We build robot end-of-arm tools for a large manufacturer, under a supply agreement that is renewed every year.
We need a pair of vacuum suction cup grippers with an air inlet on the side that swivels: one for flat work, one for uneven work.

1. Volume is 20,000 pairs a year.
2. At 60 kPa below atmosphere, on a level face and with a safety factor of four, the flat-work gripper lifts 0.45 kg and the uneven-work gripper 1.2 kg. The supply may reach 85 kPa.
3. The free spots on the work are 24 mm across for flat work and 42 mm for uneven work.
4. Uneven work varies by 8 mm in height and slopes up to 8 degrees in any direction. Air must still be drawn when a gripper is pressed fully down.
5. Our brackets have a flat face with a stud that stands out 6 mm: M6 x 1 for flat work, tightened to 5 N m, and M5 x 0.8 for uneven work, tightened to 3 N m.
6. Height below the bracket is at most 60 mm (flat) and 75 mm (uneven). The inlet reaches at most 30 mm from the stud's axis. Each gripper weighs at most 60 g.
7. Air comes through polyurethane tube, 6 mm outside and 4 mm bore. It is fitted and released by hand and holds a 50 N pull.
8. The inlet turns to any direction by hand, without loosening the mount, and stays there.
9. A 100 N sideways knock at the top of the cup leaves no bend.
10. On glass, a gripper loses at most 2 kPa in ten seconds from 60 kPa.
11. Worn cups are changed on the robot by hand. Work that sticks must not pull a cup off.
12. Work carries a thin oil film.
13. The two grippers share small parts where they can. Bought-in parts are in catalogue sizes, so that we can change source at a renewal.

## Design

## What the lift and the knock ask for

The payload sets the cup's sealed area: mass x 9.81 x 4 / 0.06 N/mm².

- Flat work: 0.45 kg needs 294 mm², a circle of 19.4 mm. The flat cup seals at 19.4 mm inside a 21 mm lip.
- Uneven work: 1.2 kg needs 785 mm², a circle of 31.6 mm. This cup seals at 32 mm inside a 34 mm lip.

Even at 85 kPa the vacuum pulls with only 25 and 68 N. The 100 N knock and the stud's clamping force size the metal.

I call the flat-work gripper A and the other B.

## Choosing the stack

| Choice | Option | At the brief's limits | Result |
|---|---|---|---|
| Load path | Acetal body on the stud | 5 N m on M6 clamps with about 4,200 N; on a 69 mm² face that is 60 MPa, near acetal's yield, so it creeps loose | Loses |
| | Brass stem, with resin only round the tube | Same pressure, far below the brass's yield | Chosen |
| Uneven work | Flat cup on a sprung slide | Takes 8 mm of height, but 8 degrees across a 34 mm lip is 4.8 mm, so it needs a ball joint too | Loses |
| | Bellows cup | One rubber piece gives in height and slope | Chosen |
| Lower hexagon | One piece with the stem | A 14 mm hexagon cannot pass the sleeve's 9.4 or 11.4 mm bore | Loses |
| | Separate adapter, screwed on | Sleeve goes on first | Chosen |
| Cup fixing | Rubber bonded to a threaded insert | Must be screwed tight, and every new cup needs a new insert | Loses |
| | Neck stretched over a barb, with a ring round it | Changed by hand, but by estimate holds too little at 85 kPa | Chosen, but must change |

From the top, each stack is a hexagon stem, a resin banjo turning on it, a hexagon adapter, a lock ring and a cup.

## A stem that holds the load and passes the air

The stud enters a blind thread, tapped 7.5 mm deep on A and 7 mm on B. Air rises through a 2.5 mm bore (A) or 3.5 mm (B), leaves by one cross hole and enters a 4.4 mm high ring chamber inside the banjo. The chamber keeps the passage open at every swivel angle. Drilling one wall only keeps the waist strong.

The knock bends the stem hardest at the bare neck between banjo and adapter, 5 mm on A and 5.4 mm on B. The knock acts 16.6 and 15.8 mm below its upper end:

- A: 100 x 16.6 / 11.5 mm³ = 144 MPa
- B: 100 x 15.8 / 12.7 mm³ = 124 MPa

A's thread relief is also 5 mm across. If it took the whole moment there, 100 x 11.4 / 11.5 = 99 MPa would add to about 85 MPa from tightening, 184 MPa in all. Half-hard C360 typically yields near 300 MPa. Soft bar would not do.

At the bracket the knock's lever is 46 mm on A and 43 mm on B. It changes the face pressure by 34 and 30 MPa at the edge, against about 60 and 38 MPa of clamping, so neither joint opens.

The adapter seats metal on metal under a pilot on the stem. A captive O-ring, squeezed 25%, seals there and carries no load. Fine threads, M6 x 0.75 and M8 x 0.75, leave room for the air bore.

## A swivel that stays where it is set

The banjo's bore has 0.1 mm of play a side on the stem. Two O-rings, squeezed 20%, seal above and below the chamber, and their friction holds the direction. I estimate 0.02 to 0.1 N m. No motor or separate bearing is needed.

The lower ring is one size smaller. Its free outside diameter of 9 mm (A) passes the 9.4 mm upper bore and the port's mouth uncut. A shoulder under the hexagon stops the sleeve above and a wire snap ring stops it below, with 0.2 mm of end play.

## Gripping a 6 mm tube

From the inside outward lie a tube stop, a seal, a back ring, a toothed claw, a guide and a release collar.

- The seal is 1.9 mm thick in a 1.4 mm gap, a 26% squeeze.
- The claw's six teeth stand on a 5.6 mm circle, so they bite a 6 mm tube. At 50 N each takes about 8 N.
- The guide's barb stands 0.2 mm a side in a moulded groove. Its square edge meets the groove's 45 degree flank on a line, so the hold at 50 N has to be tested.
- The collar moves 1.5 mm. Its 30 degree cone is too steep to wedge in the teeth.

Both banjos have the same 13 mm barrel, 2.1 mm thick round the seal pocket, so one guide and one release collar serve both. A 15 mm barrel on A would be 3.1 mm thick there, and would need coring and a guide and collar of its own.

## Cups that stay open, and what holds them

Pressed flat, cup A would close its own air hole, so four channels, 1 x 0.6 mm, run out under the cone. In cup B a central hub meets the work after 10 mm. Four channels part its end into feet. The upper cone thickens toward the neck so that it does not turn inside out.

Both necks have a 4.7 mm bore on a 5.2 mm shank. The barbs are 7 and 7.2 mm. The lock ring hinders the neck from spreading off the barb. NBR suits the oil film.

## Pieces and processes at 20,000 pairs

| Piece, per pair | Material | Process | What it asks of the shape |
|---|---|---|---|
| Stems, adapters, 2 each | Brass C360, nickel | Turned from hexagon bar | Two set-ups |
| Guides, 2 | Brass C360, nickel | Turned | Steps open to one end or the other |
| Lock rings, 2 | Brass C360, nickel | Turned from tube | Same either way up |
| Banjos, 2 | Acetal | Injection moulded, two jaws and three cores | Drafted bores; a 45 degree groove flank that strips |
| Release collars, back rings, 2 each | Acetal | Injection moulded | Slotted nose; tapered outside |
| Flat cup, bellows cup | NBR, 50 Shore A | Compression moulded | Bellows stretches off its core |
| Tube seals, 2 | NBR | Compression moulded | No flash on the sealing lands |
| Claws, 2 | Stainless 301, 0.15 mm | Progressive die | Radiused tooth roots |

Bought parts are O-rings 6, 7, 8 and 9 x 1.5, and 6.5 and 8.5 x 1, with DIN 7993 snap rings A8 and A10. There is no wiring. The air tube is the only line.

## Building it and changing a cup

1. Load seal, back ring and claw into the port, press the guide home to its flange, and snap in the collar.
2. Fit the swivel O-rings to the stem, slide the banjo on from below, and add the snap ring.
3. Fit the pilot's O-ring and screw on the adapter, at 1.5 N m (A) or 2.5 N m (B).
4. Hold the lock ring up on the adapter's short pilot and push the cup over the barb. To change a cup, hold the ring up again and pull.

## Check against the brief

| Target | Verdict |
|---|---|
| 1 Volume | Processes chosen for it; not costed |
| 2 Lift, factor four | 4.0 on A and 4.1 on B by the full sealed area; not met on B, whose neck holds by estimate 38 N, only 3.2 times the load, until its fixing changes; A has no margin if its lip flattens inward, and would then need a wider lip within the 24 mm spot; to be tested |
| 3 Free spots 24 and 42 mm | 21 and 37 mm when free; spread under load to be tested |
| 4 Height 8 mm, slope 8 degrees | To be tested; the hub allows 10 mm of stroke |
| 4 Air when pressed down | Channels provided; to be tested |
| 5 Studs | Met: threads tapped 7.5 and 7 mm deep take the 6 mm studs, and clamping puts 60 and 38 MPa on the brass faces |
| 6 Heights 60 and 75 mm | Met: 54.3 and 65.9 mm |
| 6 Reach 30 mm | Met: 24.8 mm on both |
| 6 Mass 60 g | To be weighed; about 43 g (A) and 47 g (B) expected |
| 7 Tube by hand, 50 N | To be tested |
| 8 Swivel | All round: met; holding its direction to be tested |
| 9 Knock | 184 MPa at worst, against about 300 MPa typical of half-hard C360; met only if the bar is ordered half-hard with a guaranteed yield above 184 MPa, which the piece list does not state yet |
| 10 Leak | To be tested |
| 11 Cup change and hold | Change by hand to be tested; hold not met: by estimate it falls short at 85 kPa, and on B already at 60 kPa |
| 12 Oil film | NBR chosen for it; its effect on cup hold to be tested |
| 13 Shared and standard parts | Met: lock ring, seal, back ring, claw, guide and release collar are common; O-rings and snap rings are catalogue sizes |

The weakest point is cup B's hold on its barb. With soft rubber, oil and 85 kPa together, I estimate that the neck holds 38 N, while by its full sealed area the lip could cling with up to 68 N, and with 48 N even at 60 kPa. Cup A falls short too, with 19 N against 25 N. Before release the fixing must change to one that clamps the neck and still opens by hand, which may cost some height and mass. These cases go first on the test list. Banjo A may also show a slight sink where its neck meets the sleeve; whether the neck needs coring there must be worked out with the moulder before the tool is cut. The model does not yet have the clamped cup fixing: it still has the barb and lock ring on both cups. Still to be worked out are the clamp's shape, the pressure that holds 25 and 68 N on oily rubber, and a catch that fingers can open.

design.py (build123d, millimetres) builds the pieces and their assembly, and ends with product, the parts list, where each made piece names the folder of its shop programs. Its other words: bodies: what moves as one, the first standing still; joins: how the copies of a body hold; joints: a tree, each at 0 in the pose drawn; flexible: thin and springy; stops: copies that meet at the end of a range; order: each copy with the way it comes from, and how far; show: about six seconds of the product at work; stands: false if it is held, hung or bolted down; mounted: what a wall, door or bench holds; bends: pressed aside as the other moves; part_of: the larger machine; carries: the load of its use; yearly: how many are made in a year; spec: the ratings, loads, sizes and flows of such a product; tools: tool points with their payload.

FILE: design.py
"""Two vacuum pads with a swivelling side inlet: A with a flat cup, B with a bellows cup."""
import math
from types import SimpleNamespace as Sizes

from build123d import *


PLAY, EDGE, ROOT_R = 0.2, 0.3, 0.2      # running play on a diameter; broken edge; inside corner of a moulding
DRILL_POINT, LEAD_IN, DRAFT = 140, 0.15, 0.06       # degrees; chamfer at a moulded seat; taper of a core, a side

# Push-in port for pneumatic tube 6 x 4; places are measured from the stem's axis
TUBE_D, TUBE_BORE = 6, 4
TUBE_WAY, TUBE_LEAD, STOP_WALL, GUIDE_AT = TUBE_D + PLAY, (0.35, 0.6), 1.6, 16.4
SEAL_POCKET, SEAL_ROOM, SEAL_LEAD = 8.8, 2.7, (0.2, 0.5)
SEAL_D, SEAL_LIP, SEAL_W, SEAL_LAND, SEAL_FACE = 9.2, 5.4, 2.2, 0.6, (7.2, 8.2)         # squeezed 26 % between pocket and tube
CLAW_POCKET, CLAW_D, CLAW_BORE, CLAW_T, CLAW_PLAY = 10.6, 10.45, 9.5, 0.15, 0.25        # the end play leaves the rim free to roll
TEETH, TOOTH_W, TOOTH_FILLET = 6, 1.4, 0.3
TOOTH_ROOT, TOOTH_TIP, TOOTH_ANGLE, TOOTH_BEND_R = 4.6, 2.8, 51, 0.6        # radii, and the lean
BACK_L, BACK_LAND, BACK_FUNNEL, BACK_DISH = 3.5, 0.4, (7.8, 1.4), (9, 0.45)     # funnel and dish: (diameter, height or depth)
NOSE_D, NOSE_BORE, NOSE_REACH = 7.8, TUBE_WAY, 0.4
NOSE_TIP, NOSE_CONE, NOSE_ANGLE = 6.9, 7.4, 30                      # too steep to wedge in the teeth
CATCH_D, CATCH_AT, CATCH_LAND = 8.6, 2.2, 0.3
SLOTS, SLOT_W, SLOT_END = 6, 1, 4.8
GUIDE_BARB_H, GUIDE_RAMP, GUIDE_CREST, GUIDE_NECK = 0.2, 1.2, 0.3, 2        # neck: from the barb to the flange
GUIDE_PRESS, GUIDE_NOSE, BARREL_WALL = 0.04, 0.8, 1.2
BARREL_D, BARREL_END = 13, 20.8                                  # the same on both pads, so that they share guide and collar
GUIDE_PROUD, GUIDE_BEVEL, STROKE, COLLAR_MOUTH = 0.5, (0.7, 0.25), 1.5, 0.45
FLANGE, FLANGE_AT, FLANGE_EDGE, COLLAR_FACE = (11.3, 9.8), 22.8, 1.3, 24.8          # flange: (long, short side); it stops on the guide after the stroke
GUIDE_SEAT, GUIDE_IN = BARREL_D - 2 * BARREL_WALL, BARREL_END - GUIDE_AT
GUIDE_L, RAMP_AT = GUIDE_IN + GUIDE_PROUD, GUIDE_IN - GUIDE_NECK - GUIDE_CREST - GUIDE_RAMP
CLAW_AT = GUIDE_AT - CLAW_PLAY
BACK_AT = CLAW_AT - CLAW_T - BACK_L
SEAL_AT = BACK_AT - SEAL_ROOM

# Swivel; heights are measured from the port's axis
CORD, SQUEEZE, GROOVE_W, GROOVE_AT = 1.5, 0.3, 2, 4.6
CHAMBER_W, END_PLAY, RING_LEAD = 4.4, 0.2, (0.35, 0.9)
LIP_AT, LIP_L, CLIP_ROOM = -7.2, 0.8, 1.8                           # the sleeve's lower stop
CLIP_WIRE, CLIP_GAP, CLIP_GROOVE_W = 0.8, 2, 0.9                    # round wire snap ring DIN 7993 A, in a square groove
CLIP_AT = LIP_AT - END_PLAY / 2 - CLIP_WIRE / 2
BAND_H, BAND_PROUD, BLEND_R, BARREL_R = 1.1, 0.1, 1, 0.6

# Stem to adapter: a pilot on the stem sinks into the adapter, carries the O-ring and seats metal on metal
PILOT_L, PILOT_PLAY, PILOT_EDGE, PILOT_LEAD = 2.8, 0.08, 0.2, (0.25, 0.6)
JOINT_CORD, JOINT_SQUEEZE, JOINT_GROOVE_W, JOINT_GROOVE_AT = 1, 0.25, 1.3, 1.35     # the groove's middle, under the adapter's face
RELIEF_H, RELIEF_W, THREAD_LEAD, TAP_PAST = 0.5, 1.2, 0.55, 1.2     # the tap passes the stem, and the drill the tap, by TAP_PAST

# Stem head, adapter, lock ring and the necks of the cups
HEAD_AF, HEAD_CORNERS, HEAD_FACE, HEAD_CHAMFER, MOUNT_SINK, NECK_R = 12, 13.6, 11.6, 0.55, 0.4, 0.5
ADAPTER_AF, ADAPTER_FACE, COUNTERSINK = 14, 13.2, 0.1
RING_D, RING_H, RING_CHAMFER = 13.5, 2.2, 0.15
RING_BORE, RING_MOUTH, RING_GROOVE_D, RING_GROOVE_W = 10.5, 0.3, 11.5, 1
RING_PILOT_D, RING_PILOT_H = RING_BORE - 0.1, 0.6                   # centres the ring on the adapter
BEAD_H, BEAD_W, BEAD_LAND, NECK_TOP, NECK_MOUTH = 0.3, 0.9, 0.25, 9.4, (0.6, 0.8)
STRETCH, SPIGOT_TIP, BARB_LAND, BARB_R, FLOOR_HOLE = 0.5, 0.4, 0.25, 0.2, 4
AIR_WAYS = 4                                                        # channels that stay open when a cup lies on the work
LIP_H, LIP_R = 0.9, 0.25

# What differs between the pads. Threads are (diameter, pitch), the step under the head
# (diameter, height, chamfer); O-ring grooves are (upper, lower), the adapter's chamfers (lower, upper).
A = Sizes(
    tag="A", copy=1, cup="Flat suction cup-1", payload=0.45,
    at=(-18.2, -6), aim=-2, head_turn=-3, adapter_turn=-2, port_z=34.9,
    cup_d=20, lip_d=21, cup_h=8.2, neck_d=11.2, cone_top=4.6, cone_r=30,
    floor_d=5, channel_w=1, channel_h=0.6, channel_end=7,
    cavity=3.5, give=3.5, spigot_d=5.2, spigot_l=4.3, barb_d=7, barb_l=1.1, air_d=2.5,
    adapter_h=14.2, adapter_corners=16, adapter_chamfers=(1, 0.9), stem_neck=5, tail_out=0.9,
    joint=(6, 0.75), joint_l=10.5, joint_core=5.25,                                 # M6 x 0.75, tightened to 1.5 N m
    grooves=(7, 6), chamber_d=7, clip_d=8,
    head_top=19.4, step=(11.3, 1.4, 0.7),
    mount=(6, 1), mount_tapped=7.5, mount_core=5, mount_drilled=9.5,                # mount: blind female M6 x 1, tightened to 5 N m
    sleeve_d=11.6, sleeve_top=7.3, sleeve_foot=-9.2, foot_band=True,
    port_neck=10.6, cone=(7.9, 9.2))

B = Sizes(
    tag="B", copy=2, cup="Bellows suction cup-1", payload=1.2,
    at=(18.5, 0), aim=-4, head_turn=8, adapter_turn=2, port_z=49,
    cup_d=32, lip_d=34, cup_h=22.7, neck_d=13.1, cone_top=19.6,
    fold_d=37, fold=(8.4, 10), waist=(9.8, 3.8), waist_r=1.4,                       # waist: where its two cones would meet
    wall=1.5, inner_root=17.3, inner_fold=16.9, inner_waist=6.3, hub_d=10, channel_w=1.6, tilt=10,
    cavity=14, give=10, spigot_d=5.2, spigot_l=7.5, barb_d=7.2, barb_l=2.2, air_d=3.5,
    adapter_h=12.6, adapter_corners=15.8, adapter_chamfers=(0.9, 0.9), stem_neck=5.4, tail_out=0,
    joint=(8, 0.75), joint_l=9.7, joint_core=7.25,                                  # M8 x 0.75, tightened to 2.5 N m
    grooves=(9, 8), chamber_d=8, clip_d=10,
    head_top=16.9, step=None,
    mount=(5, 0.8), mount_tapped=7, mount_core=4.2, mount_drilled=9,                # mount: blind female M5 x 0.8, tightened to 3 N m
    sleeve_d=14.6, sleeve_top=6.8, sleeve_foot=-10.5, foot_band=False,
    port_neck=9.4, cone=(9, 10.2))      # cone: from the port's neck to its barrel

PADS = (A, B)
for pad in PADS:
    pad.shoulder = pad.sleeve_top + END_PLAY / 2
    pad.tail_end = pad.sleeve_foot - pad.tail_out
    pad.adapter_top = pad.cup_h + pad.adapter_h - pad.port_z
    pad.pilot_d = pad.clip_d        # the largest that passes the banjo
    pad.pilot_end = pad.adapter_top - PILOT_L
    pad.joint_groove = pad.pilot_d - 2 * (JOINT_CORD - JOINT_SQUEEZE)
    pad.nose_end = pad.adapter_top - pad.joint_l
    pad.joint_tapped, pad.joint_floor = pad.joint_l + TAP_PAST, pad.joint_l + 2 * TAP_PAST
    pad.seats = [groove + 2 * (CORD - SQUEEZE) for groove in pad.grooves]   # the lower ring passes the port untouched
    pad.tube_stop = pad.seats[0] / 2 + STOP_WALL
    pad.journals = [seat - PLAY for seat in pad.seats]


def point_depth(d):
    """How far a drill's point reaches past its full diameter."""
    return d / 2 / math.tan(math.radians(DRILL_POINT / 2))


def half_section(points, radii=None):
    """A half section in the XZ plane through (radius, height) points; radii rounds corners by their index."""
    with BuildSketch(Plane.XZ) as section:
        Polygon(*points, align=None)
        for index, radius in (radii or {}).items():
            fillet(section.vertices().sort_by_distance((*points[index], 0))[0], radius)
    return section.sketch


def tapped_hole(top, sink, thread_d, tapped, core_d, drilled, point):
    """Half section of a countersunk, tapped hole that opens upward."""
    return half_section([
        (0, top), (thread_d / 2 + sink, top), (thread_d / 2, top - sink), (thread_d / 2, top - tapped),
        (core_d / 2, top - tapped), (core_d / 2, top - drilled), (0, top - drilled - point)])


def stem_crown(u):
    """Half-section points over the top of the stem: the face that seats on the bracket, and the corner chamfer."""
    return [(HEAD_FACE / 2, u.head_top), (HEAD_CORNERS / 2, u.head_top - HEAD_CHAMFER)]


def stem_tail(u):
    """Half-section points of the cone over the neck, which opens the snap ring."""
    return [(u.clip_d / 2 - 2 * EDGE, u.tail_end), (u.clip_d / 2, u.tail_end + CLIP_WIRE)]


def stem_shaft(u):
    """Half-section points from the stem's nose up to its hexagon, before neck and grooves are cut."""
    thread, pilot, tail, corner = u.joint[0] / 2, (u.pilot_d - PILOT_PLAY) / 2, u.clip_d / 2, HEAD_CORNERS / 2
    upper, lower = (d / 2 for d in u.journals)
    points = [(thread - THREAD_LEAD, u.nose_end), (thread, u.nose_end + THREAD_LEAD), (thread, u.pilot_end),
              (pilot - PILOT_EDGE, u.pilot_end), (pilot, u.pilot_end + PILOT_EDGE), (pilot, u.adapter_top + NECK_R), (tail, u.tail_end),
              (tail, LIP_AT + LIP_L), (lower, LIP_AT + LIP_L + EDGE), (lower, CHAMBER_W / 2),
              (upper - EDGE, CHAMBER_W / 2), (upper, CHAMBER_W / 2 + EDGE), (upper, u.shoulder)]
    if u.step:
        step_d, step_h, chamfer_h = u.step
        return points + [(step_d / 2, u.shoulder), (step_d / 2, u.shoulder + step_h), (corner, u.shoulder + step_h + chamfer_h)]
    return points + [(corner - EDGE, u.shoulder), (corner, u.shoulder + EDGE)]


def stem_grooves(u):
    """(diameter, from, to): upper O-ring, ring chamber, lower O-ring, snap ring, the pilot's O-ring and the thread's relief"""
    joint_ring = u.adapter_top - JOINT_GROOVE_AT
    return [(u.grooves[0], GROOVE_AT - GROOVE_W / 2, GROOVE_AT + GROOVE_W / 2),
            (u.chamber_d, -CHAMBER_W / 2, CHAMBER_W / 2),
            (u.grooves[1], -GROOVE_AT - GROOVE_W / 2, -GROOVE_AT + GROOVE_W / 2),
            (u.clip_d - CLIP_WIRE, CLIP_AT - CLIP_WIRE / 2, CLIP_AT - CLIP_WIRE / 2 + CLIP_GROOVE_W),
            (u.joint_groove, joint_ring - JOINT_GROOVE_W / 2, joint_ring + JOINT_GROOVE_W / 2),
            (u.joint[0] - 2 * RELIEF_H, u.pilot_end - RELIEF_W, u.pilot_end)]


def stem(u):
    """Origin where the port's axis crosses the stem's."""
    top, air, air_end, neck, outside = u.head_top, u.air_d / 2, CHAMBER_W / 2, u.stem_neck / 2, HEAD_AF / 2
    with BuildPart() as part:
        with BuildSketch(Plane.XY.offset(u.nose_end)):
            RegularPolygon(HEAD_AF / 2, 6, major_radius=False)
        extrude(amount=top - u.nose_end)
        revolve(half_section([(0, u.nose_end), *stem_shaft(u), *stem_crown(u)[::-1], (0, top)]), Axis.Z, mode=Mode.INTERSECT)
        with BuildSketch(Plane.XZ):
            for d, low, high in stem_grooves(u):
                with Locations((d / 2, low)):
                    Rectangle(HEAD_AF / 2, high - low, align=Align.MIN)
        revolve(axis=Axis.Z, mode=Mode.SUBTRACT)
        # bare neck, blended into pilot and tail
        revolve(half_section([(neck, u.adapter_top), (neck, u.tail_end), *stem_tail(u), (outside, u.tail_end + CLIP_WIRE), (outside, u.adapter_top)],
                             {0: NECK_R, 1: NECK_R}), Axis.Z, mode=Mode.SUBTRACT)
        # blind mounting thread
        revolve(tapped_hole(top, MOUNT_SINK, u.mount[0], u.mount_tapped, u.mount_core, u.mount_drilled, point_depth(u.mount_core)), Axis.Z, mode=Mode.SUBTRACT)
        # air bore, and a cross hole through one wall only, which keeps the waist strong
        revolve(half_section([(0, u.nose_end), (air, u.nose_end), (air, air_end), (0, air_end + point_depth(u.air_d))]), Axis.Z, mode=Mode.SUBTRACT)
        with BuildSketch(Plane.YZ):
            Circle(air)
        extrude(amount=HEAD_AF / 2, mode=Mode.SUBTRACT)
    return part.part


def spigot(u):
    """Half-section points from the tip up: barb, shank and the lock ring's pilot. The barb stays below the ring"""
    shank, head, barb, pilot = u.spigot_d / 2, u.barb_d / 2, u.barb_l - u.spigot_l, RING_PILOT_D / 2
    return [(u.air_d / 2 + SPIGOT_TIP, -u.spigot_l), (head, barb - BARB_LAND), (head, barb), (shank, barb), (shank, -RING_PILOT_H),
            (pilot - RING_CHAMFER, -RING_PILOT_H), (pilot, RING_CHAMFER - RING_PILOT_H), (pilot, 0)]


def pilot_bore(u):
    """Half-section points of the adapter's counterbore, from the O-ring's lead-in to the floor that the stem seats on"""
    bore, top = u.pilot_d / 2, u.adapter_h
    return [(bore + PILOT_LEAD[0], top), (bore, top - PILOT_LEAD[1]), (bore, top - PILOT_L)]


def adapter(u):
    """Origin on the face that the lock ring lies against."""
    corner, (lower, upper), seat = u.adapter_corners / 2, u.adapter_chamfers, u.adapter_h - PILOT_L
    with BuildPart() as part:
        with BuildSketch():
            RegularPolygon(ADAPTER_AF / 2, 6, major_radius=False)
        extrude(amount=u.adapter_h)
        revolve(half_section([(0, 0), (RING_D / 2, 0), (corner, lower), (corner, u.adapter_h - upper), (ADAPTER_FACE / 2, u.adapter_h), (0, u.adapter_h)]),
                Axis.Z, mode=Mode.INTERSECT)
        revolve(half_section([(0, -u.spigot_l), *spigot(u), (0, 0)], {3: BARB_R}), Axis.Z)
        # counterbore, tapped hole and air bore
        revolve(half_section([(0, u.adapter_h), *pilot_bore(u), (0, seat)]), Axis.Z, mode=Mode.SUBTRACT)
        revolve(tapped_hole(seat, COUNTERSINK, u.joint[0], u.joint_tapped - PILOT_L, u.joint_core, u.joint_floor - PILOT_L, 0), Axis.Z, mode=Mode.SUBTRACT)
        Hole(u.air_d / 2)
    return part.part


def make_lock_ring():
    """Origin on its underside; the same either way up."""
    with BuildPart() as part:
        with BuildSketch():
            Circle(RING_D / 2)
            Circle(RING_BORE / 2, mode=Mode.SUBTRACT)
        extrude(amount=RING_H)
        chamfer(part.edges().filter_by(GeomType.CIRCLE).group_by(SortBy.RADIUS)[-1], RING_CHAMFER)
        chamfer(part.edges().filter_by(GeomType.CIRCLE).group_by(SortBy.RADIUS)[0], RING_MOUTH)
        # groove for the bead on the cup's neck
        with Locations((0, 0, RING_H / 2)):
            Cylinder(RING_GROOVE_D / 2, RING_GROOVE_W, mode=Mode.SUBTRACT)
    return part.part


def cup_neck(u):
    """Half-section points from the skirt up round the neck and down its bore: a tapered bead that slips into the ring, pocket for the barb"""
    seat, bead, top = RING_BORE / 2, u.cup_h - (RING_H + BEAD_W) / 2, u.cup_h - RING_PILOT_H
    bore, pocket, tip = (u.spigot_d - STRETCH) / 2, u.barb_d / 2, u.cup_h - u.spigot_l
    return [
        (u.neck_d / 2, u.cone_top), (u.neck_d / 2, u.cup_h - RING_H), (seat, u.cup_h - RING_H),
        (seat, bead), (seat + BEAD_H, bead), (seat + BEAD_H, bead + BEAD_LAND), (NECK_TOP / 2, top),
        (bore + NECK_MOUTH[0], top), (bore, top - NECK_MOUTH[1]),
        (bore, tip + u.barb_l), (pocket, tip + u.barb_l), (pocket, tip + u.barb_l - 2 * BARB_LAND),
        (FLOOR_HOLE / 2, tip - 0.1), (FLOOR_HOLE / 2, u.give)]


def make_flat_cup():
    """Origin in the plane of the lip."""
    lip, neck, floor, rim = A.lip_d / 2, cup_neck(A), A.floor_d / 2, A.cup_d / 2 - EDGE
    end = A.cavity * (rim - A.channel_end) / (rim - floor)
    with BuildPart() as channel:
        with BuildSketch(Plane.XZ):
            Polygon((0, end), (A.channel_end, end), (A.channel_end, end + A.channel_h), (floor, A.cavity + A.channel_h), (0, A.cavity + A.channel_h), align=None)
        extrude(amount=A.channel_w / 2, both=True)
    with BuildPart() as part:
        with BuildSketch(Plane.XZ) as section:
            with BuildLine():
                Polyline(*neck, (floor, A.cavity), (rim, 0), (lip, 0), (lip, LIP_H))
                RadiusArc((lip, LIP_H), neck[0], A.cone_r)
            make_face()
            fillet(section.vertices().group_by(Axis.X)[-1], LIP_R)
        revolve(axis=Axis.Z)
        # channels carry the vacuum out under the flattened cone, and stop short of the lip
        with PolarLocations(0, AIR_WAYS):
            add(channel.part, mode=Mode.SUBTRACT)
    return part.part


def make_bellows_cup():
    """Origin in the plane of the lip."""
    lip, fold, hub = B.lip_d / 2, B.fold_d / 2, B.hub_d / 2
    # the upper cone thickens toward the neck, so that it never turns inside out, and the hub ends the stroke
    inside = [(hub - EDGE, B.give), (hub, B.inner_root), (B.inner_fold, sum(B.fold) / 2), (B.inner_waist, B.waist[1]), (B.cup_d / 2, 0)]
    outside = [(lip, 0), (lip, LIP_H), B.waist, (fold, B.fold[0]), (fold, B.fold[1])]
    radii = {0: 0.5, 1: 1.2, 2: 0.5, 3: B.waist_r + B.wall, 5: LIP_R, 6: LIP_R, 7: B.waist_r, 8: LIP_R, 9: LIP_R}
    with BuildPart() as part:
        revolve(half_section(inside + outside + cup_neck(B), radii), Axis.Z)
        # channels part the hub's end into four feet, and keep the bellows open to the air bore while these stand on the work
        with BuildSketch(Plane.XY.offset(B.give)):
            with PolarLocations(hub / 2, AIR_WAYS):
                Rectangle(hub, B.channel_w)
        extrude(amount=B.cavity - B.give, mode=Mode.SUBTRACT)
    return part.part


def banjo_skin(u):
    """The banjo before it is cored; origin where the port's axis crosses the sleeve's."""
    sleeve, band = u.sleeve_d / 2, u.sleeve_d / 2 + BAND_PROUD
    with BuildPart() as part:
        Cylinder(sleeve, 2 * u.sleeve_d, rotation=(0, 0, 180))
        with BuildSketch(Plane.YZ):
            Circle(u.port_neck / 2)
        extrude(amount=u.cone[0])
        fillet(part.edges().filter_by(GeomType.BSPLINE), BLEND_R)
        split(bisect_by=Plane.XY.offset(u.sleeve_top), keep=Keep.BOTTOM)
        split(bisect_by=Plane.XY.offset(u.sleeve_foot), keep=Keep.TOP)
        # raised bands at the sleeve's ends
        for end, way in [(u.sleeve_top, -1), (u.sleeve_foot, 1)] if u.foot_band else [(u.sleeve_top, -1)]:
            root = end + way * (BAND_H + 0.1)
            revolve(half_section([(0, end), (band, end), (band, end + way * BAND_H), (band - EDGE, root), (0, root)]), Axis.Z)
        ends = part.edges().filter_by(GeomType.CIRCLE).filter_by(Plane.XY).group_by(Axis.Z)
        fillet(ends[0] + ends[-1], EDGE)
        # cone and port barrel
        with BuildSketch() as barrel:
            Polygon((u.cone[0], 0), (BARREL_END, 0), (BARREL_END, BARREL_D / 2), (u.cone[1], BARREL_D / 2), (u.cone[0], u.port_neck / 2), align=None)
            fillet(barrel.vertices().group_by(Axis.Y)[-1], BARREL_R)
        revolve(axis=Axis.X)
        fillet(part.edges().filter_by(GeomType.CIRCLE).filter_by_position(Axis.X, u.cone[0] - 0.1, u.cone[0] + 0.1), BARREL_R)
    return part.part


def sleeve_bore(u):
    """Half-section points of the sleeve's bore from the top down: two O-ring seats with their lead-ins, the lip that rests on the snap ring, its recess"""
    upper, lower = (d / 2 for d in u.seats)
    lip, recess, land = (u.clip_d + PLAY) / 2, (u.clip_d + CLIP_ROOM) / 2, GROOVE_AT - GROOVE_W / 2
    return [(upper + RING_LEAD[0], u.sleeve_top), (upper, u.sleeve_top - RING_LEAD[1]), (upper, land), (upper - DRAFT, -CHAMBER_W / 2), (lower, -land),
            (lower, LIP_AT + LIP_L), (lip, LIP_AT + LIP_L - EDGE), (lip, LIP_AT), (recess, LIP_AT), (recess + DRAFT, u.sleeve_foot)]


def port_bore(u):
    """The port's bore as a section along x, from the sleeve outward: passage, tube stop, seal pocket, claw pocket, guide seat with the barb's groove"""
    way, seal, pocket, seat = TUBE_WAY / 2, SEAL_POCKET / 2, CLAW_POCKET / 2, GUIDE_SEAT / 2
    catch, groove = BARREL_END - GUIDE_NECK, seat + GUIDE_BARB_H + GUIDE_PRESS / 2
    floors = [(u.tube_stop, way), (SEAL_AT, seal), (BACK_AT, pocket - DRAFT)]
    points = [(0, TUBE_BORE / 2), (u.tube_stop, TUBE_BORE / 2 + DRAFT), floors[0], (SEAL_AT - TUBE_LEAD[1], way + DRAFT), (SEAL_AT, way + TUBE_LEAD[0]),
              floors[1], (BACK_AT - SEAL_LEAD[1], seal), (BACK_AT, seal + SEAL_LEAD[0]), floors[2]]
    # the pocket runs on past the claw
    points += [(GUIDE_AT + GUIDE_NOSE - EDGE, pocket)]
    # the groove's outer flank stands at 45 degrees, so that it strips off its core
    points += [(GUIDE_AT + RAMP_AT, seat), (catch - GUIDE_CREST, groove), (catch, groove), (catch + groove - seat, seat), (BARREL_END - EDGE, seat), (BARREL_END, seat + LEAD_IN)]
    with BuildSketch() as section:
        Polygon((0, 0), *points, (BARREL_END, 0), align=None)
        fillet([section.vertices().sort_by_distance((*corner, 0))[0] for corner in floors], ROOT_R)
    return section.sketch


def banjo(u):
    with BuildPart() as part:
        add(banjo_skin(u))
        revolve(half_section([(0, u.sleeve_top), *sleeve_bore(u), (0, u.sleeve_foot)]), Axis.Z, mode=Mode.SUBTRACT)
        revolve(port_bore(u), Axis.X, mode=Mode.SUBTRACT)
    return part.part


def make_tube_seal():
    """Origin in its middle, the same either way round; its crest seals in the pocket and its lip on the tube, and it has room to swell lengthwise"""
    side = [(SEAL_LIP / 2, SEAL_LAND / 2), (SEAL_FACE[0] / 2, SEAL_W / 2), (SEAL_FACE[1] / 2, SEAL_W / 2), (SEAL_D / 2, SEAL_LAND / 2)]
    with BuildPart() as part:
        revolve(half_section(side + [(r, -z) for r, z in side[::-1]]), Axis.Z)
    return part.part


def make_back_ring():
    """Origin on the face that seats in the port; the claw's rim rolls into the dish, and the funnel leads the tube to the seal"""
    way, rim = TUBE_WAY / 2, CLAW_D / 2
    with BuildPart() as part:
        revolve(half_section([
            (way, 0), (rim - DRAFT - ROOT_R, 0), (rim - DRAFT, ROOT_R), (rim, BACK_L), (rim - EDGE, BACK_L),
            (BACK_DISH[0] / 2, BACK_L - BACK_DISH[1]), (BACK_FUNNEL[0] / 2, BACK_FUNNEL[1]), (way, BACK_LAND)]), Axis.Z)
    return part.part


def tooth_length():
    """The straight part of a claw's tooth, beyond its bend."""
    angle = math.radians(TOOTH_ANGLE)
    return (TOOTH_ROOT - TOOTH_TIP - (TOOTH_BEND_R + CLAW_T) * math.sin(angle)) / math.cos(angle)


def make_claw():
    """Origin on the face toward the guide; the teeth lean into the port, and spread by rolling the rim"""
    rim = CLAW_BORE / 2 + EDGE
    with BuildPart() as tooth:
        with BuildSketch(Plane.XZ):
            with BuildLine():
                root = Line((rim, -CLAW_T / 2), (TOOTH_ROOT, -CLAW_T / 2))
                bend = JernArc(root @ 1, root % 1, TOOTH_BEND_R + CLAW_T / 2, TOOTH_ANGLE)
                blade = Line(bend @ 1, bend @ 1 + (bend % 1) * tooth_length())
            trace(line_width=CLAW_T)
        extrude(amount=TOOTH_W / 2 + TOOTH_FILLET + CLAW_T, both=True)
    with BuildPart() as part:
        with BuildSketch():
            Circle(CLAW_D / 2)
            Circle(CLAW_BORE / 2, mode=Mode.SUBTRACT)
        extrude(amount=-CLAW_T)
        with PolarLocations(0, TEETH):
            add(tooth.part)
        # the gaps between the teeth run into the rim with a radius
        with BuildSketch() as gaps:
            Circle(CLAW_BORE / 2)
            with PolarLocations(CLAW_BORE / 2, TEETH):
                Rectangle(CLAW_BORE, TOOTH_W, mode=Mode.SUBTRACT)
            fillet(gaps.vertices().group_by(SortBy.DISTANCE)[-1], TOOTH_FILLET)
        extrude(amount=-BACK_L, mode=Mode.SUBTRACT)
    return part.part


def guide_barb():
    """Half-section points of the guide's outside from the claw's end to the crest of its barb"""
    body = (GUIDE_SEAT + GUIDE_PRESS) / 2
    return [(CLAW_D / 2 - LEAD_IN, 0), (body, RAMP_AT), (body + GUIDE_BARB_H, RAMP_AT + GUIDE_RAMP)]


def guide_rim():
    """Half-section points of the bevelled flange, which stops the guide on the barrel's end."""
    rim = BARREL_D / 2 - BARREL_R
    return [(rim, GUIDE_IN), (rim, GUIDE_L - GUIDE_BEVEL[1]), (rim - GUIDE_BEVEL[0], GUIDE_L)]


def guide_outside():
    """Half-section points of the guide's outside from the claw outward."""
    body, catch = (GUIDE_SEAT + GUIDE_PRESS) / 2, GUIDE_IN - GUIDE_NECK
    return guide_barb() + [(body + GUIDE_BARB_H, catch), (body, catch), (body, GUIDE_IN)] + guide_rim()


def guide_mouth():
    """Half-section points of the guide's bore from its mouth to the land that leads the collar's nose."""
    land = (NOSE_D + PLAY) / 2
    return [(land + ROOT_R, GUIDE_L), (land, GUIDE_L - EDGE), (land, CATCH_AT)]


def make_guide():
    """Origin on the face that the claw bears on when the tube is pulled."""
    chamber = (CATCH_D + PLAY) / 2      # the collar's barbs travel here
    with BuildPart() as part:
        revolve(half_section(guide_outside() + guide_mouth() + [(chamber, CATCH_AT), (chamber, 0)]), Axis.Z)
    return part.part


def collar_shank():
    """Half-section points from the flange to the nose, whose cone spreads the teeth and whose barb catches behind the guide"""
    cone_l = (NOSE_CONE - NOSE_TIP) / 2 / math.tan(math.radians(NOSE_ANGLE))
    return [(NOSE_D / 2, FLANGE_AT - GUIDE_AT), (NOSE_D / 2, CATCH_AT), (CATCH_D / 2, CATCH_AT), (CATCH_D / 2, CATCH_AT - CATCH_LAND),
            (NOSE_CONE / 2, cone_l - NOSE_REACH), (NOSE_TIP / 2, -NOSE_REACH)]


def make_collar():
    """Origin in the plane of the guide's inner end, with the collar at rest."""
    back, face, long = FLANGE_AT - GUIDE_AT, COLLAR_FACE - GUIDE_AT, FLANGE[0] / 2
    bore, crown, tip = NOSE_BORE / 2, NOSE_BORE / 2 + COLLAR_MOUTH + LEAD_IN, (long + 0.1, back + FLANGE_EDGE)
    with BuildPart() as part:
        # oval, crowned flange
        with BuildSketch(Plane.XY.offset(back)):
            Ellipse(long, FLANGE[1] / 2)
        extrude(amount=face - back)
        with BuildSketch(Plane.XZ):
            with BuildLine():
                Polyline((crown, face), (0, face), (0, back), (tip[0], back), tip)
                RadiusArc((crown, face), tip, long)
            make_face()
        revolve(axis=Axis.Z, mode=Mode.INTERSECT)
        fillet(part.faces().filter_by(GeomType.EXTRUSION).edges().filter_by(GeomType.LINE, reverse=True), EDGE)
        revolve(half_section([(0, back), *collar_shank(), (0, -NOSE_REACH)]), Axis.Z)
        fillet(part.edges().filter_by(GeomType.CIRCLE).filter_by_position(Axis.Z, back - EDGE, back + EDGE), ROOT_R)
        # way for the tube
        revolve(half_section([(0, -NOSE_REACH), (bore, -NOSE_REACH), (bore, SLOT_END), (bore + DRAFT, face - COLLAR_MOUTH),
                              (bore + COLLAR_MOUTH, face), (0, face)]), Axis.Z, mode=Mode.SUBTRACT)
        # slots let the nose close as it snaps in
        with BuildSketch(Plane.XY.offset(SLOT_END)):
            with PolarLocations(NOSE_D / 2, SLOTS, start_angle=180 / SLOTS):
                Rectangle(NOSE_D / 2, SLOT_W)
        extrude(amount=-SLOT_END - NOSE_REACH, mode=Mode.SUBTRACT)
    return part.part


def o_ring(bore, cord=CORD):
    with BuildPart() as part:
        Torus((bore + cord) / 2, cord / 2)
    return part.part


def snap_ring(u):
    """Open ring of round wire, as it lies in its groove"""
    with BuildPart() as part:
        with BuildSketch(Plane.XZ):
            with Locations((u.clip_d / 2, 0)):
                Circle(CLIP_WIRE / 2)
        revolve(axis=Axis.Z, revolution_arc=360 - math.degrees(2 * CLIP_GAP / u.clip_d))
    return part.part


def make_stem_a():
    return stem(A)


def make_stem_b():
    return stem(B)


def make_adapter_a():
    return adapter(A)


def make_adapter_b():
    return adapter(B)


def make_banjo_a():
    return banjo(A)


def make_banjo_b():
    return banjo(B)


def on_stem(u, z, turn=0):
    """A place on the pad's upright axis."""
    return Location((*u.at, z), (0, 0, turn))


def on_port(u, x):
    """A place on the port's axis, with z pointing out of the port."""
    return on_stem(u, u.port_z, u.aim) * Location((x, 0, 0), (0, 90, 0))


if __name__ == "__main__":
    lock_ring, tube_seal, back_ring, claw = make_lock_ring(), make_tube_seal(), make_back_ring(), make_claw()
    guide, collar = make_guide(), make_collar()
    assembly = Compound(children=[
        on_stem(A, A.port_z, A.head_turn) * make_stem_a(),  # Stem A-1
        on_stem(A, A.port_z + GROOVE_AT) * o_ring(A.grooves[0]),  # Upper O-ring A-1
        on_stem(A, A.port_z - GROOVE_AT) * o_ring(A.grooves[1]),  # Lower O-ring A-1
        on_stem(A, A.port_z, A.aim) * make_banjo_a(),  # Banjo A-1
        on_stem(A, A.port_z + CLIP_AT) * snap_ring(A),  # Snap ring A-1
        on_stem(A, A.port_z + A.adapter_top - JOINT_GROOVE_AT) * o_ring(A.joint_groove, JOINT_CORD),  # Adapter O-ring A-1
        on_stem(A, A.cup_h, A.adapter_turn) * make_adapter_a(),  # Adapter A-1
        on_stem(A, 0) * make_flat_cup(),  # Flat suction cup-1
        on_stem(B, B.port_z, B.head_turn) * make_stem_b(),  # Stem B-1
        on_stem(B, B.port_z + GROOVE_AT) * o_ring(B.grooves[0]),  # Upper O-ring B-1
        on_stem(B, B.port_z - GROOVE_AT) * o_ring(B.grooves[1]),  # Lower O-ring B-1
        on_stem(B, B.port_z, B.aim) * make_banjo_b(),  # Banjo B-1
        on_stem(B, B.port_z + CLIP_AT) * snap_ring(B),  # Snap ring B-1
        on_stem(B, B.port_z + B.adapter_top - JOINT_GROOVE_AT) * o_ring(B.joint_groove, JOINT_CORD),  # Adapter O-ring B-1
        on_stem(B, B.cup_h, B.adapter_turn) * make_adapter_b(),  # Adapter B-1
        on_stem(B, 0) * make_bellows_cup(),  # Bellows suction cup-1
        *[on_stem(u, u.cup_h - RING_H) * lock_ring for u in PADS],  # Lock ring
        *[on_port(u, SEAL_AT + SEAL_W / 2) * tube_seal for u in PADS],  # Tube seal
        *[on_port(u, BACK_AT) * back_ring for u in PADS],  # Back ring
        *[on_port(u, CLAW_AT) * claw for u in PADS],  # Claw
        *[on_port(u, GUIDE_AT) * guide for u in PADS],  # Guide
        *[on_port(u, GUIDE_AT) * collar for u in PADS],  # Release collar
    ])

BRASS = {"material": "brass C360", "finish": "nickel"}
RUBBER = {"material": "rubber NBR", "finish": "black rubber"}       # 50 Shore A
UP, DOWN = [0, 0, 1], [0, 0, -1]
VACUUM = 0.06                   # N/mm2 below the outside air
KNOCK, TUBE_PULL = 100, 50      # N, sideways at the cup and along the port


def own(u, piece):
    """The name of this pad's copy of a piece."""
    return f"{piece}-{u.copy}" if piece in ("Lock ring", "Tube seal", "Back ring", "Claw", "Guide", "Release collar") else f"{piece} {u.tag}-1"


def port_way(u):
    return [math.cos(math.radians(u.aim)), math.sin(math.radians(u.aim)), 0]


def pieces(u):
    tag, (d, pitch) = u.tag, u.joint
    return {
        f"Stem {tag}": {"folder": f"stem_{tag.lower()}", **BRASS, "threads": [
            {"male": True, "d": d, "pitch": pitch, "from": [0, 0, u.pilot_end - RELIEF_W], "to": [0, 0, u.nose_end]}]},
        f"Adapter {tag}": {"folder": f"adapter_{tag.lower()}", **BRASS, "threads": [
            {"male": False, "d": d, "pitch": pitch, "from": [0, 0, u.adapter_h - PILOT_L], "to": [0, 0, u.adapter_h - u.joint_tapped]}]},
        f"Banjo {tag}": {"folder": f"banjo_{tag.lower()}", "material": "acetal (POM)", "finish": "black plastic"},
        f"Upper O-ring {tag}": {"bought": f"ORING {u.grooves[0]}x{CORD}", "material": "rubber NBR"},
        f"Lower O-ring {tag}": {"bought": f"ORING {u.grooves[1]}x{CORD}", "material": "rubber NBR"},
        f"Snap ring {tag}": {"bought": f"round wire snap ring DIN 7993 A{u.clip_d}", "material": "stainless spring steel 301", "finish": "stainless steel", "flexible": True},
        f"Adapter O-ring {tag}": {"bought": f"ORING {u.joint_groove}x{JOINT_CORD}", "material": "rubber NBR"}}


def joints(u):
    tag = u.tag
    # the cup gives along the stem until its floor, or the feet on the bellows' hub, meet the work
    # the bellows tilts to meet sloping work in any direction, not about one axis
    gives = {"type": "turn-slide", "about": [0, 1, 0], "range": {"slide": [0, u.give], "turn": [-u.tilt, u.tilt]}} if u is B else {"type": "slide", "range": [0, u.give]}
    return [
        {"name": f"swivel {tag}", "type": "hinge", "on": "frame", "moves": f"banjo {tag}", "at": [*u.at, u.port_z], "axis": UP,
         "holds_by": [own(u, "Upper O-ring"), own(u, "Banjo")]},        # both O-rings drag
        {"name": f"collar {tag}", "type": "slide", "on": f"banjo {tag}", "moves": f"collar {tag}", "at": list(on_port(u, BARREL_END).position),
         "axis": port_way(u), "range": [-STROKE, 0]},       # it also turns freely, and floats until its nose meets the teeth
        {"name": f"cup {tag}", "on": "frame", "moves": f"cup {tag}", "at": [*u.at, u.cone_top], "axis": UP, "flexes": u.cup, **gives}]


def order(u):
    tag, port = u.tag, ("Tube seal", "Back ring", "Claw", "Guide", "Release collar")
    return [
        {"group": f"port {tag}", "steps": [{"put": [own(u, "Banjo")]}, *(
            {"put": [own(u, piece)], "from": port_way(u), "travel": 16 + 4 * k} for k, piece in enumerate(port))]},
        {"put": [own(u, "Stem")], "from": UP, "travel": 20},
        {"put": [own(u, "Upper O-ring")], "from": DOWN, "travel": 30},
        {"put": [own(u, "Lower O-ring")], "from": DOWN, "travel": 25},
        {"put": [f"@port {tag}"], "from": DOWN, "travel": 35},
        {"put": [own(u, "Snap ring")], "from": DOWN, "travel": 45},
        {"put": [own(u, "Adapter O-ring")], "from": DOWN, "travel": 50},
        {"put": [own(u, "Adapter")], "from": DOWN, "travel": 55},
        # the ring is held up on its pilot while the cup is pushed on or pulled off, so the barb only ever stretches free rubber
        {"put": [own(u, "Lock ring")], "from": DOWN, "travel": 65},
        {"put": [u.cup], "from": DOWN, "travel": 75}]


# Supply: no electrics. Each port takes a 6 x 4 tube from the machine's ejector, at -40 to -85 kPa; valve and vacuum switch are the machine's.
product = {
    "name": "Vacuum suction cup grippers with swivel side inlet",
    "yearly": 20000,
    "part_of": "robot end-of-arm tool",
    "stands": False,
    "mounted": [own(u, "Stem") for u in PADS],
    "pieces": {
        **pieces(A), **pieces(B),
        "Flat suction cup": {"folder": "flat_cup", **RUBBER},
        "Bellows suction cup": {"folder": "bellows_cup", **RUBBER},
        "Lock ring": {"folder": "lock_ring", **BRASS},
        "Tube seal": {"folder": "tube_seal", **RUBBER},
        "Back ring": {"folder": "back_ring", "material": "acetal (POM)", "finish": "white plastic"},
        "Guide": {"folder": "guide", **BRASS},
        "Release collar": {"folder": "collar", "material": "acetal (POM)", "finish": "#5a76c8 plastic"},
        "Claw": {"folder": "claw", "material": "stainless spring steel 301", "finish": "stainless steel", "flexible": True}},
    "bodies": {
        "frame": [own(u, "Stem") for u in PADS],
        # back ring and claw float behind the guide, and may turn with the tube
        **{f"banjo {u.tag}": [own(u, piece) for piece in ("Banjo", "Tube seal", "Back ring", "Claw", "Guide")] for u in PADS},
        **{f"collar {u.tag}": [own(u, "Release collar")] for u in PADS},
        **{f"cup {u.tag}": [u.cup] for u in PADS}},      # only skirt and folds move, the neck stays on its spigot
    "joins": [join for u in PADS for join in (
        [own(u, "Guide"), own(u, "Banjo"), "press"],        # home to its flange, where its barb drops into the port's groove
        [own(u, "Release collar"), own(u, "Guide"), "snap"],
        [own(u, "Snap ring"), own(u, "Stem"), "snap"],
        [own(u, "Lock ring"), u.cup, "snap"],
        [u.cup, own(u, "Adapter"), "snap"])],
    "joints": joints(A) + joints(B),
    "stops": [{"joint": f"collar {u.tag}", "at": at, "between": [own(u, "Release collar"), own(u, "Guide")]} for u in PADS for at in (-STROKE, 0)],
    "bends": [[own(u, "Claw"), own(u, "Release collar")] for u in PADS],
    "order": order(A) + order(B),
    "tools": [{"on": u.cup, "at": [*u.at, 0], "payload_kg": u.payload} for u in PADS],
    "carries": [{"on": [u.cup], "newtons": round(9.81 * u.payload, 1)} for u in PADS],
    "spec": {
        "grams": 90,
        "mates": [[own(u, "Stem"), f"M{u.mount[0]}"] for u in PADS],
        "loads": [load for u in PADS for load in (
            {"on": own(u, "Adapter"), "newtons": round(VACUUM * math.pi * u.cup_d ** 2 / 4), "way": DOWN},
            {"on": own(u, "Adapter"), "newtons": KNOCK, "way": [0, 1, 0], "at": [*u.at, u.cup_h]},
            {"on": own(u, "Guide"), "newtons": TUBE_PULL, "way": port_way(u)})],
        "flows": [{"of": "air", "bar": -10 * VACUUM, "in": [*u.at, u.cavity], "out": list(on_port(u, u.tube_stop + 1).position), "bore": u.air_d} for u in PADS]},
    "show": [
        {"move": {"swivel A": -100, "swivel B": -100}, "seconds": 1.2},
        {"move": {"cup B.turn": 6}, "seconds": 0.5},
        {"move": {"cup B.turn": 0, "cup B.slide": 4.5, "cup A": 2}, "seconds": 0.9},
        {"move": {"swivel A": -45, "swivel B": -45}, "seconds": 0.8},
        {"move": {"cup B.slide": 0, "cup A": 0}, "seconds": 0.7},
        {"move": {"collar A": -STROKE, "collar B": -STROKE}, "seconds": 0.6},
        {"move": {"collar A": 0, "collar B": 0}, "seconds": 0.5},
        {"move": {"swivel A": 0, "swivel B": 0}, "seconds": 0.8}],
}
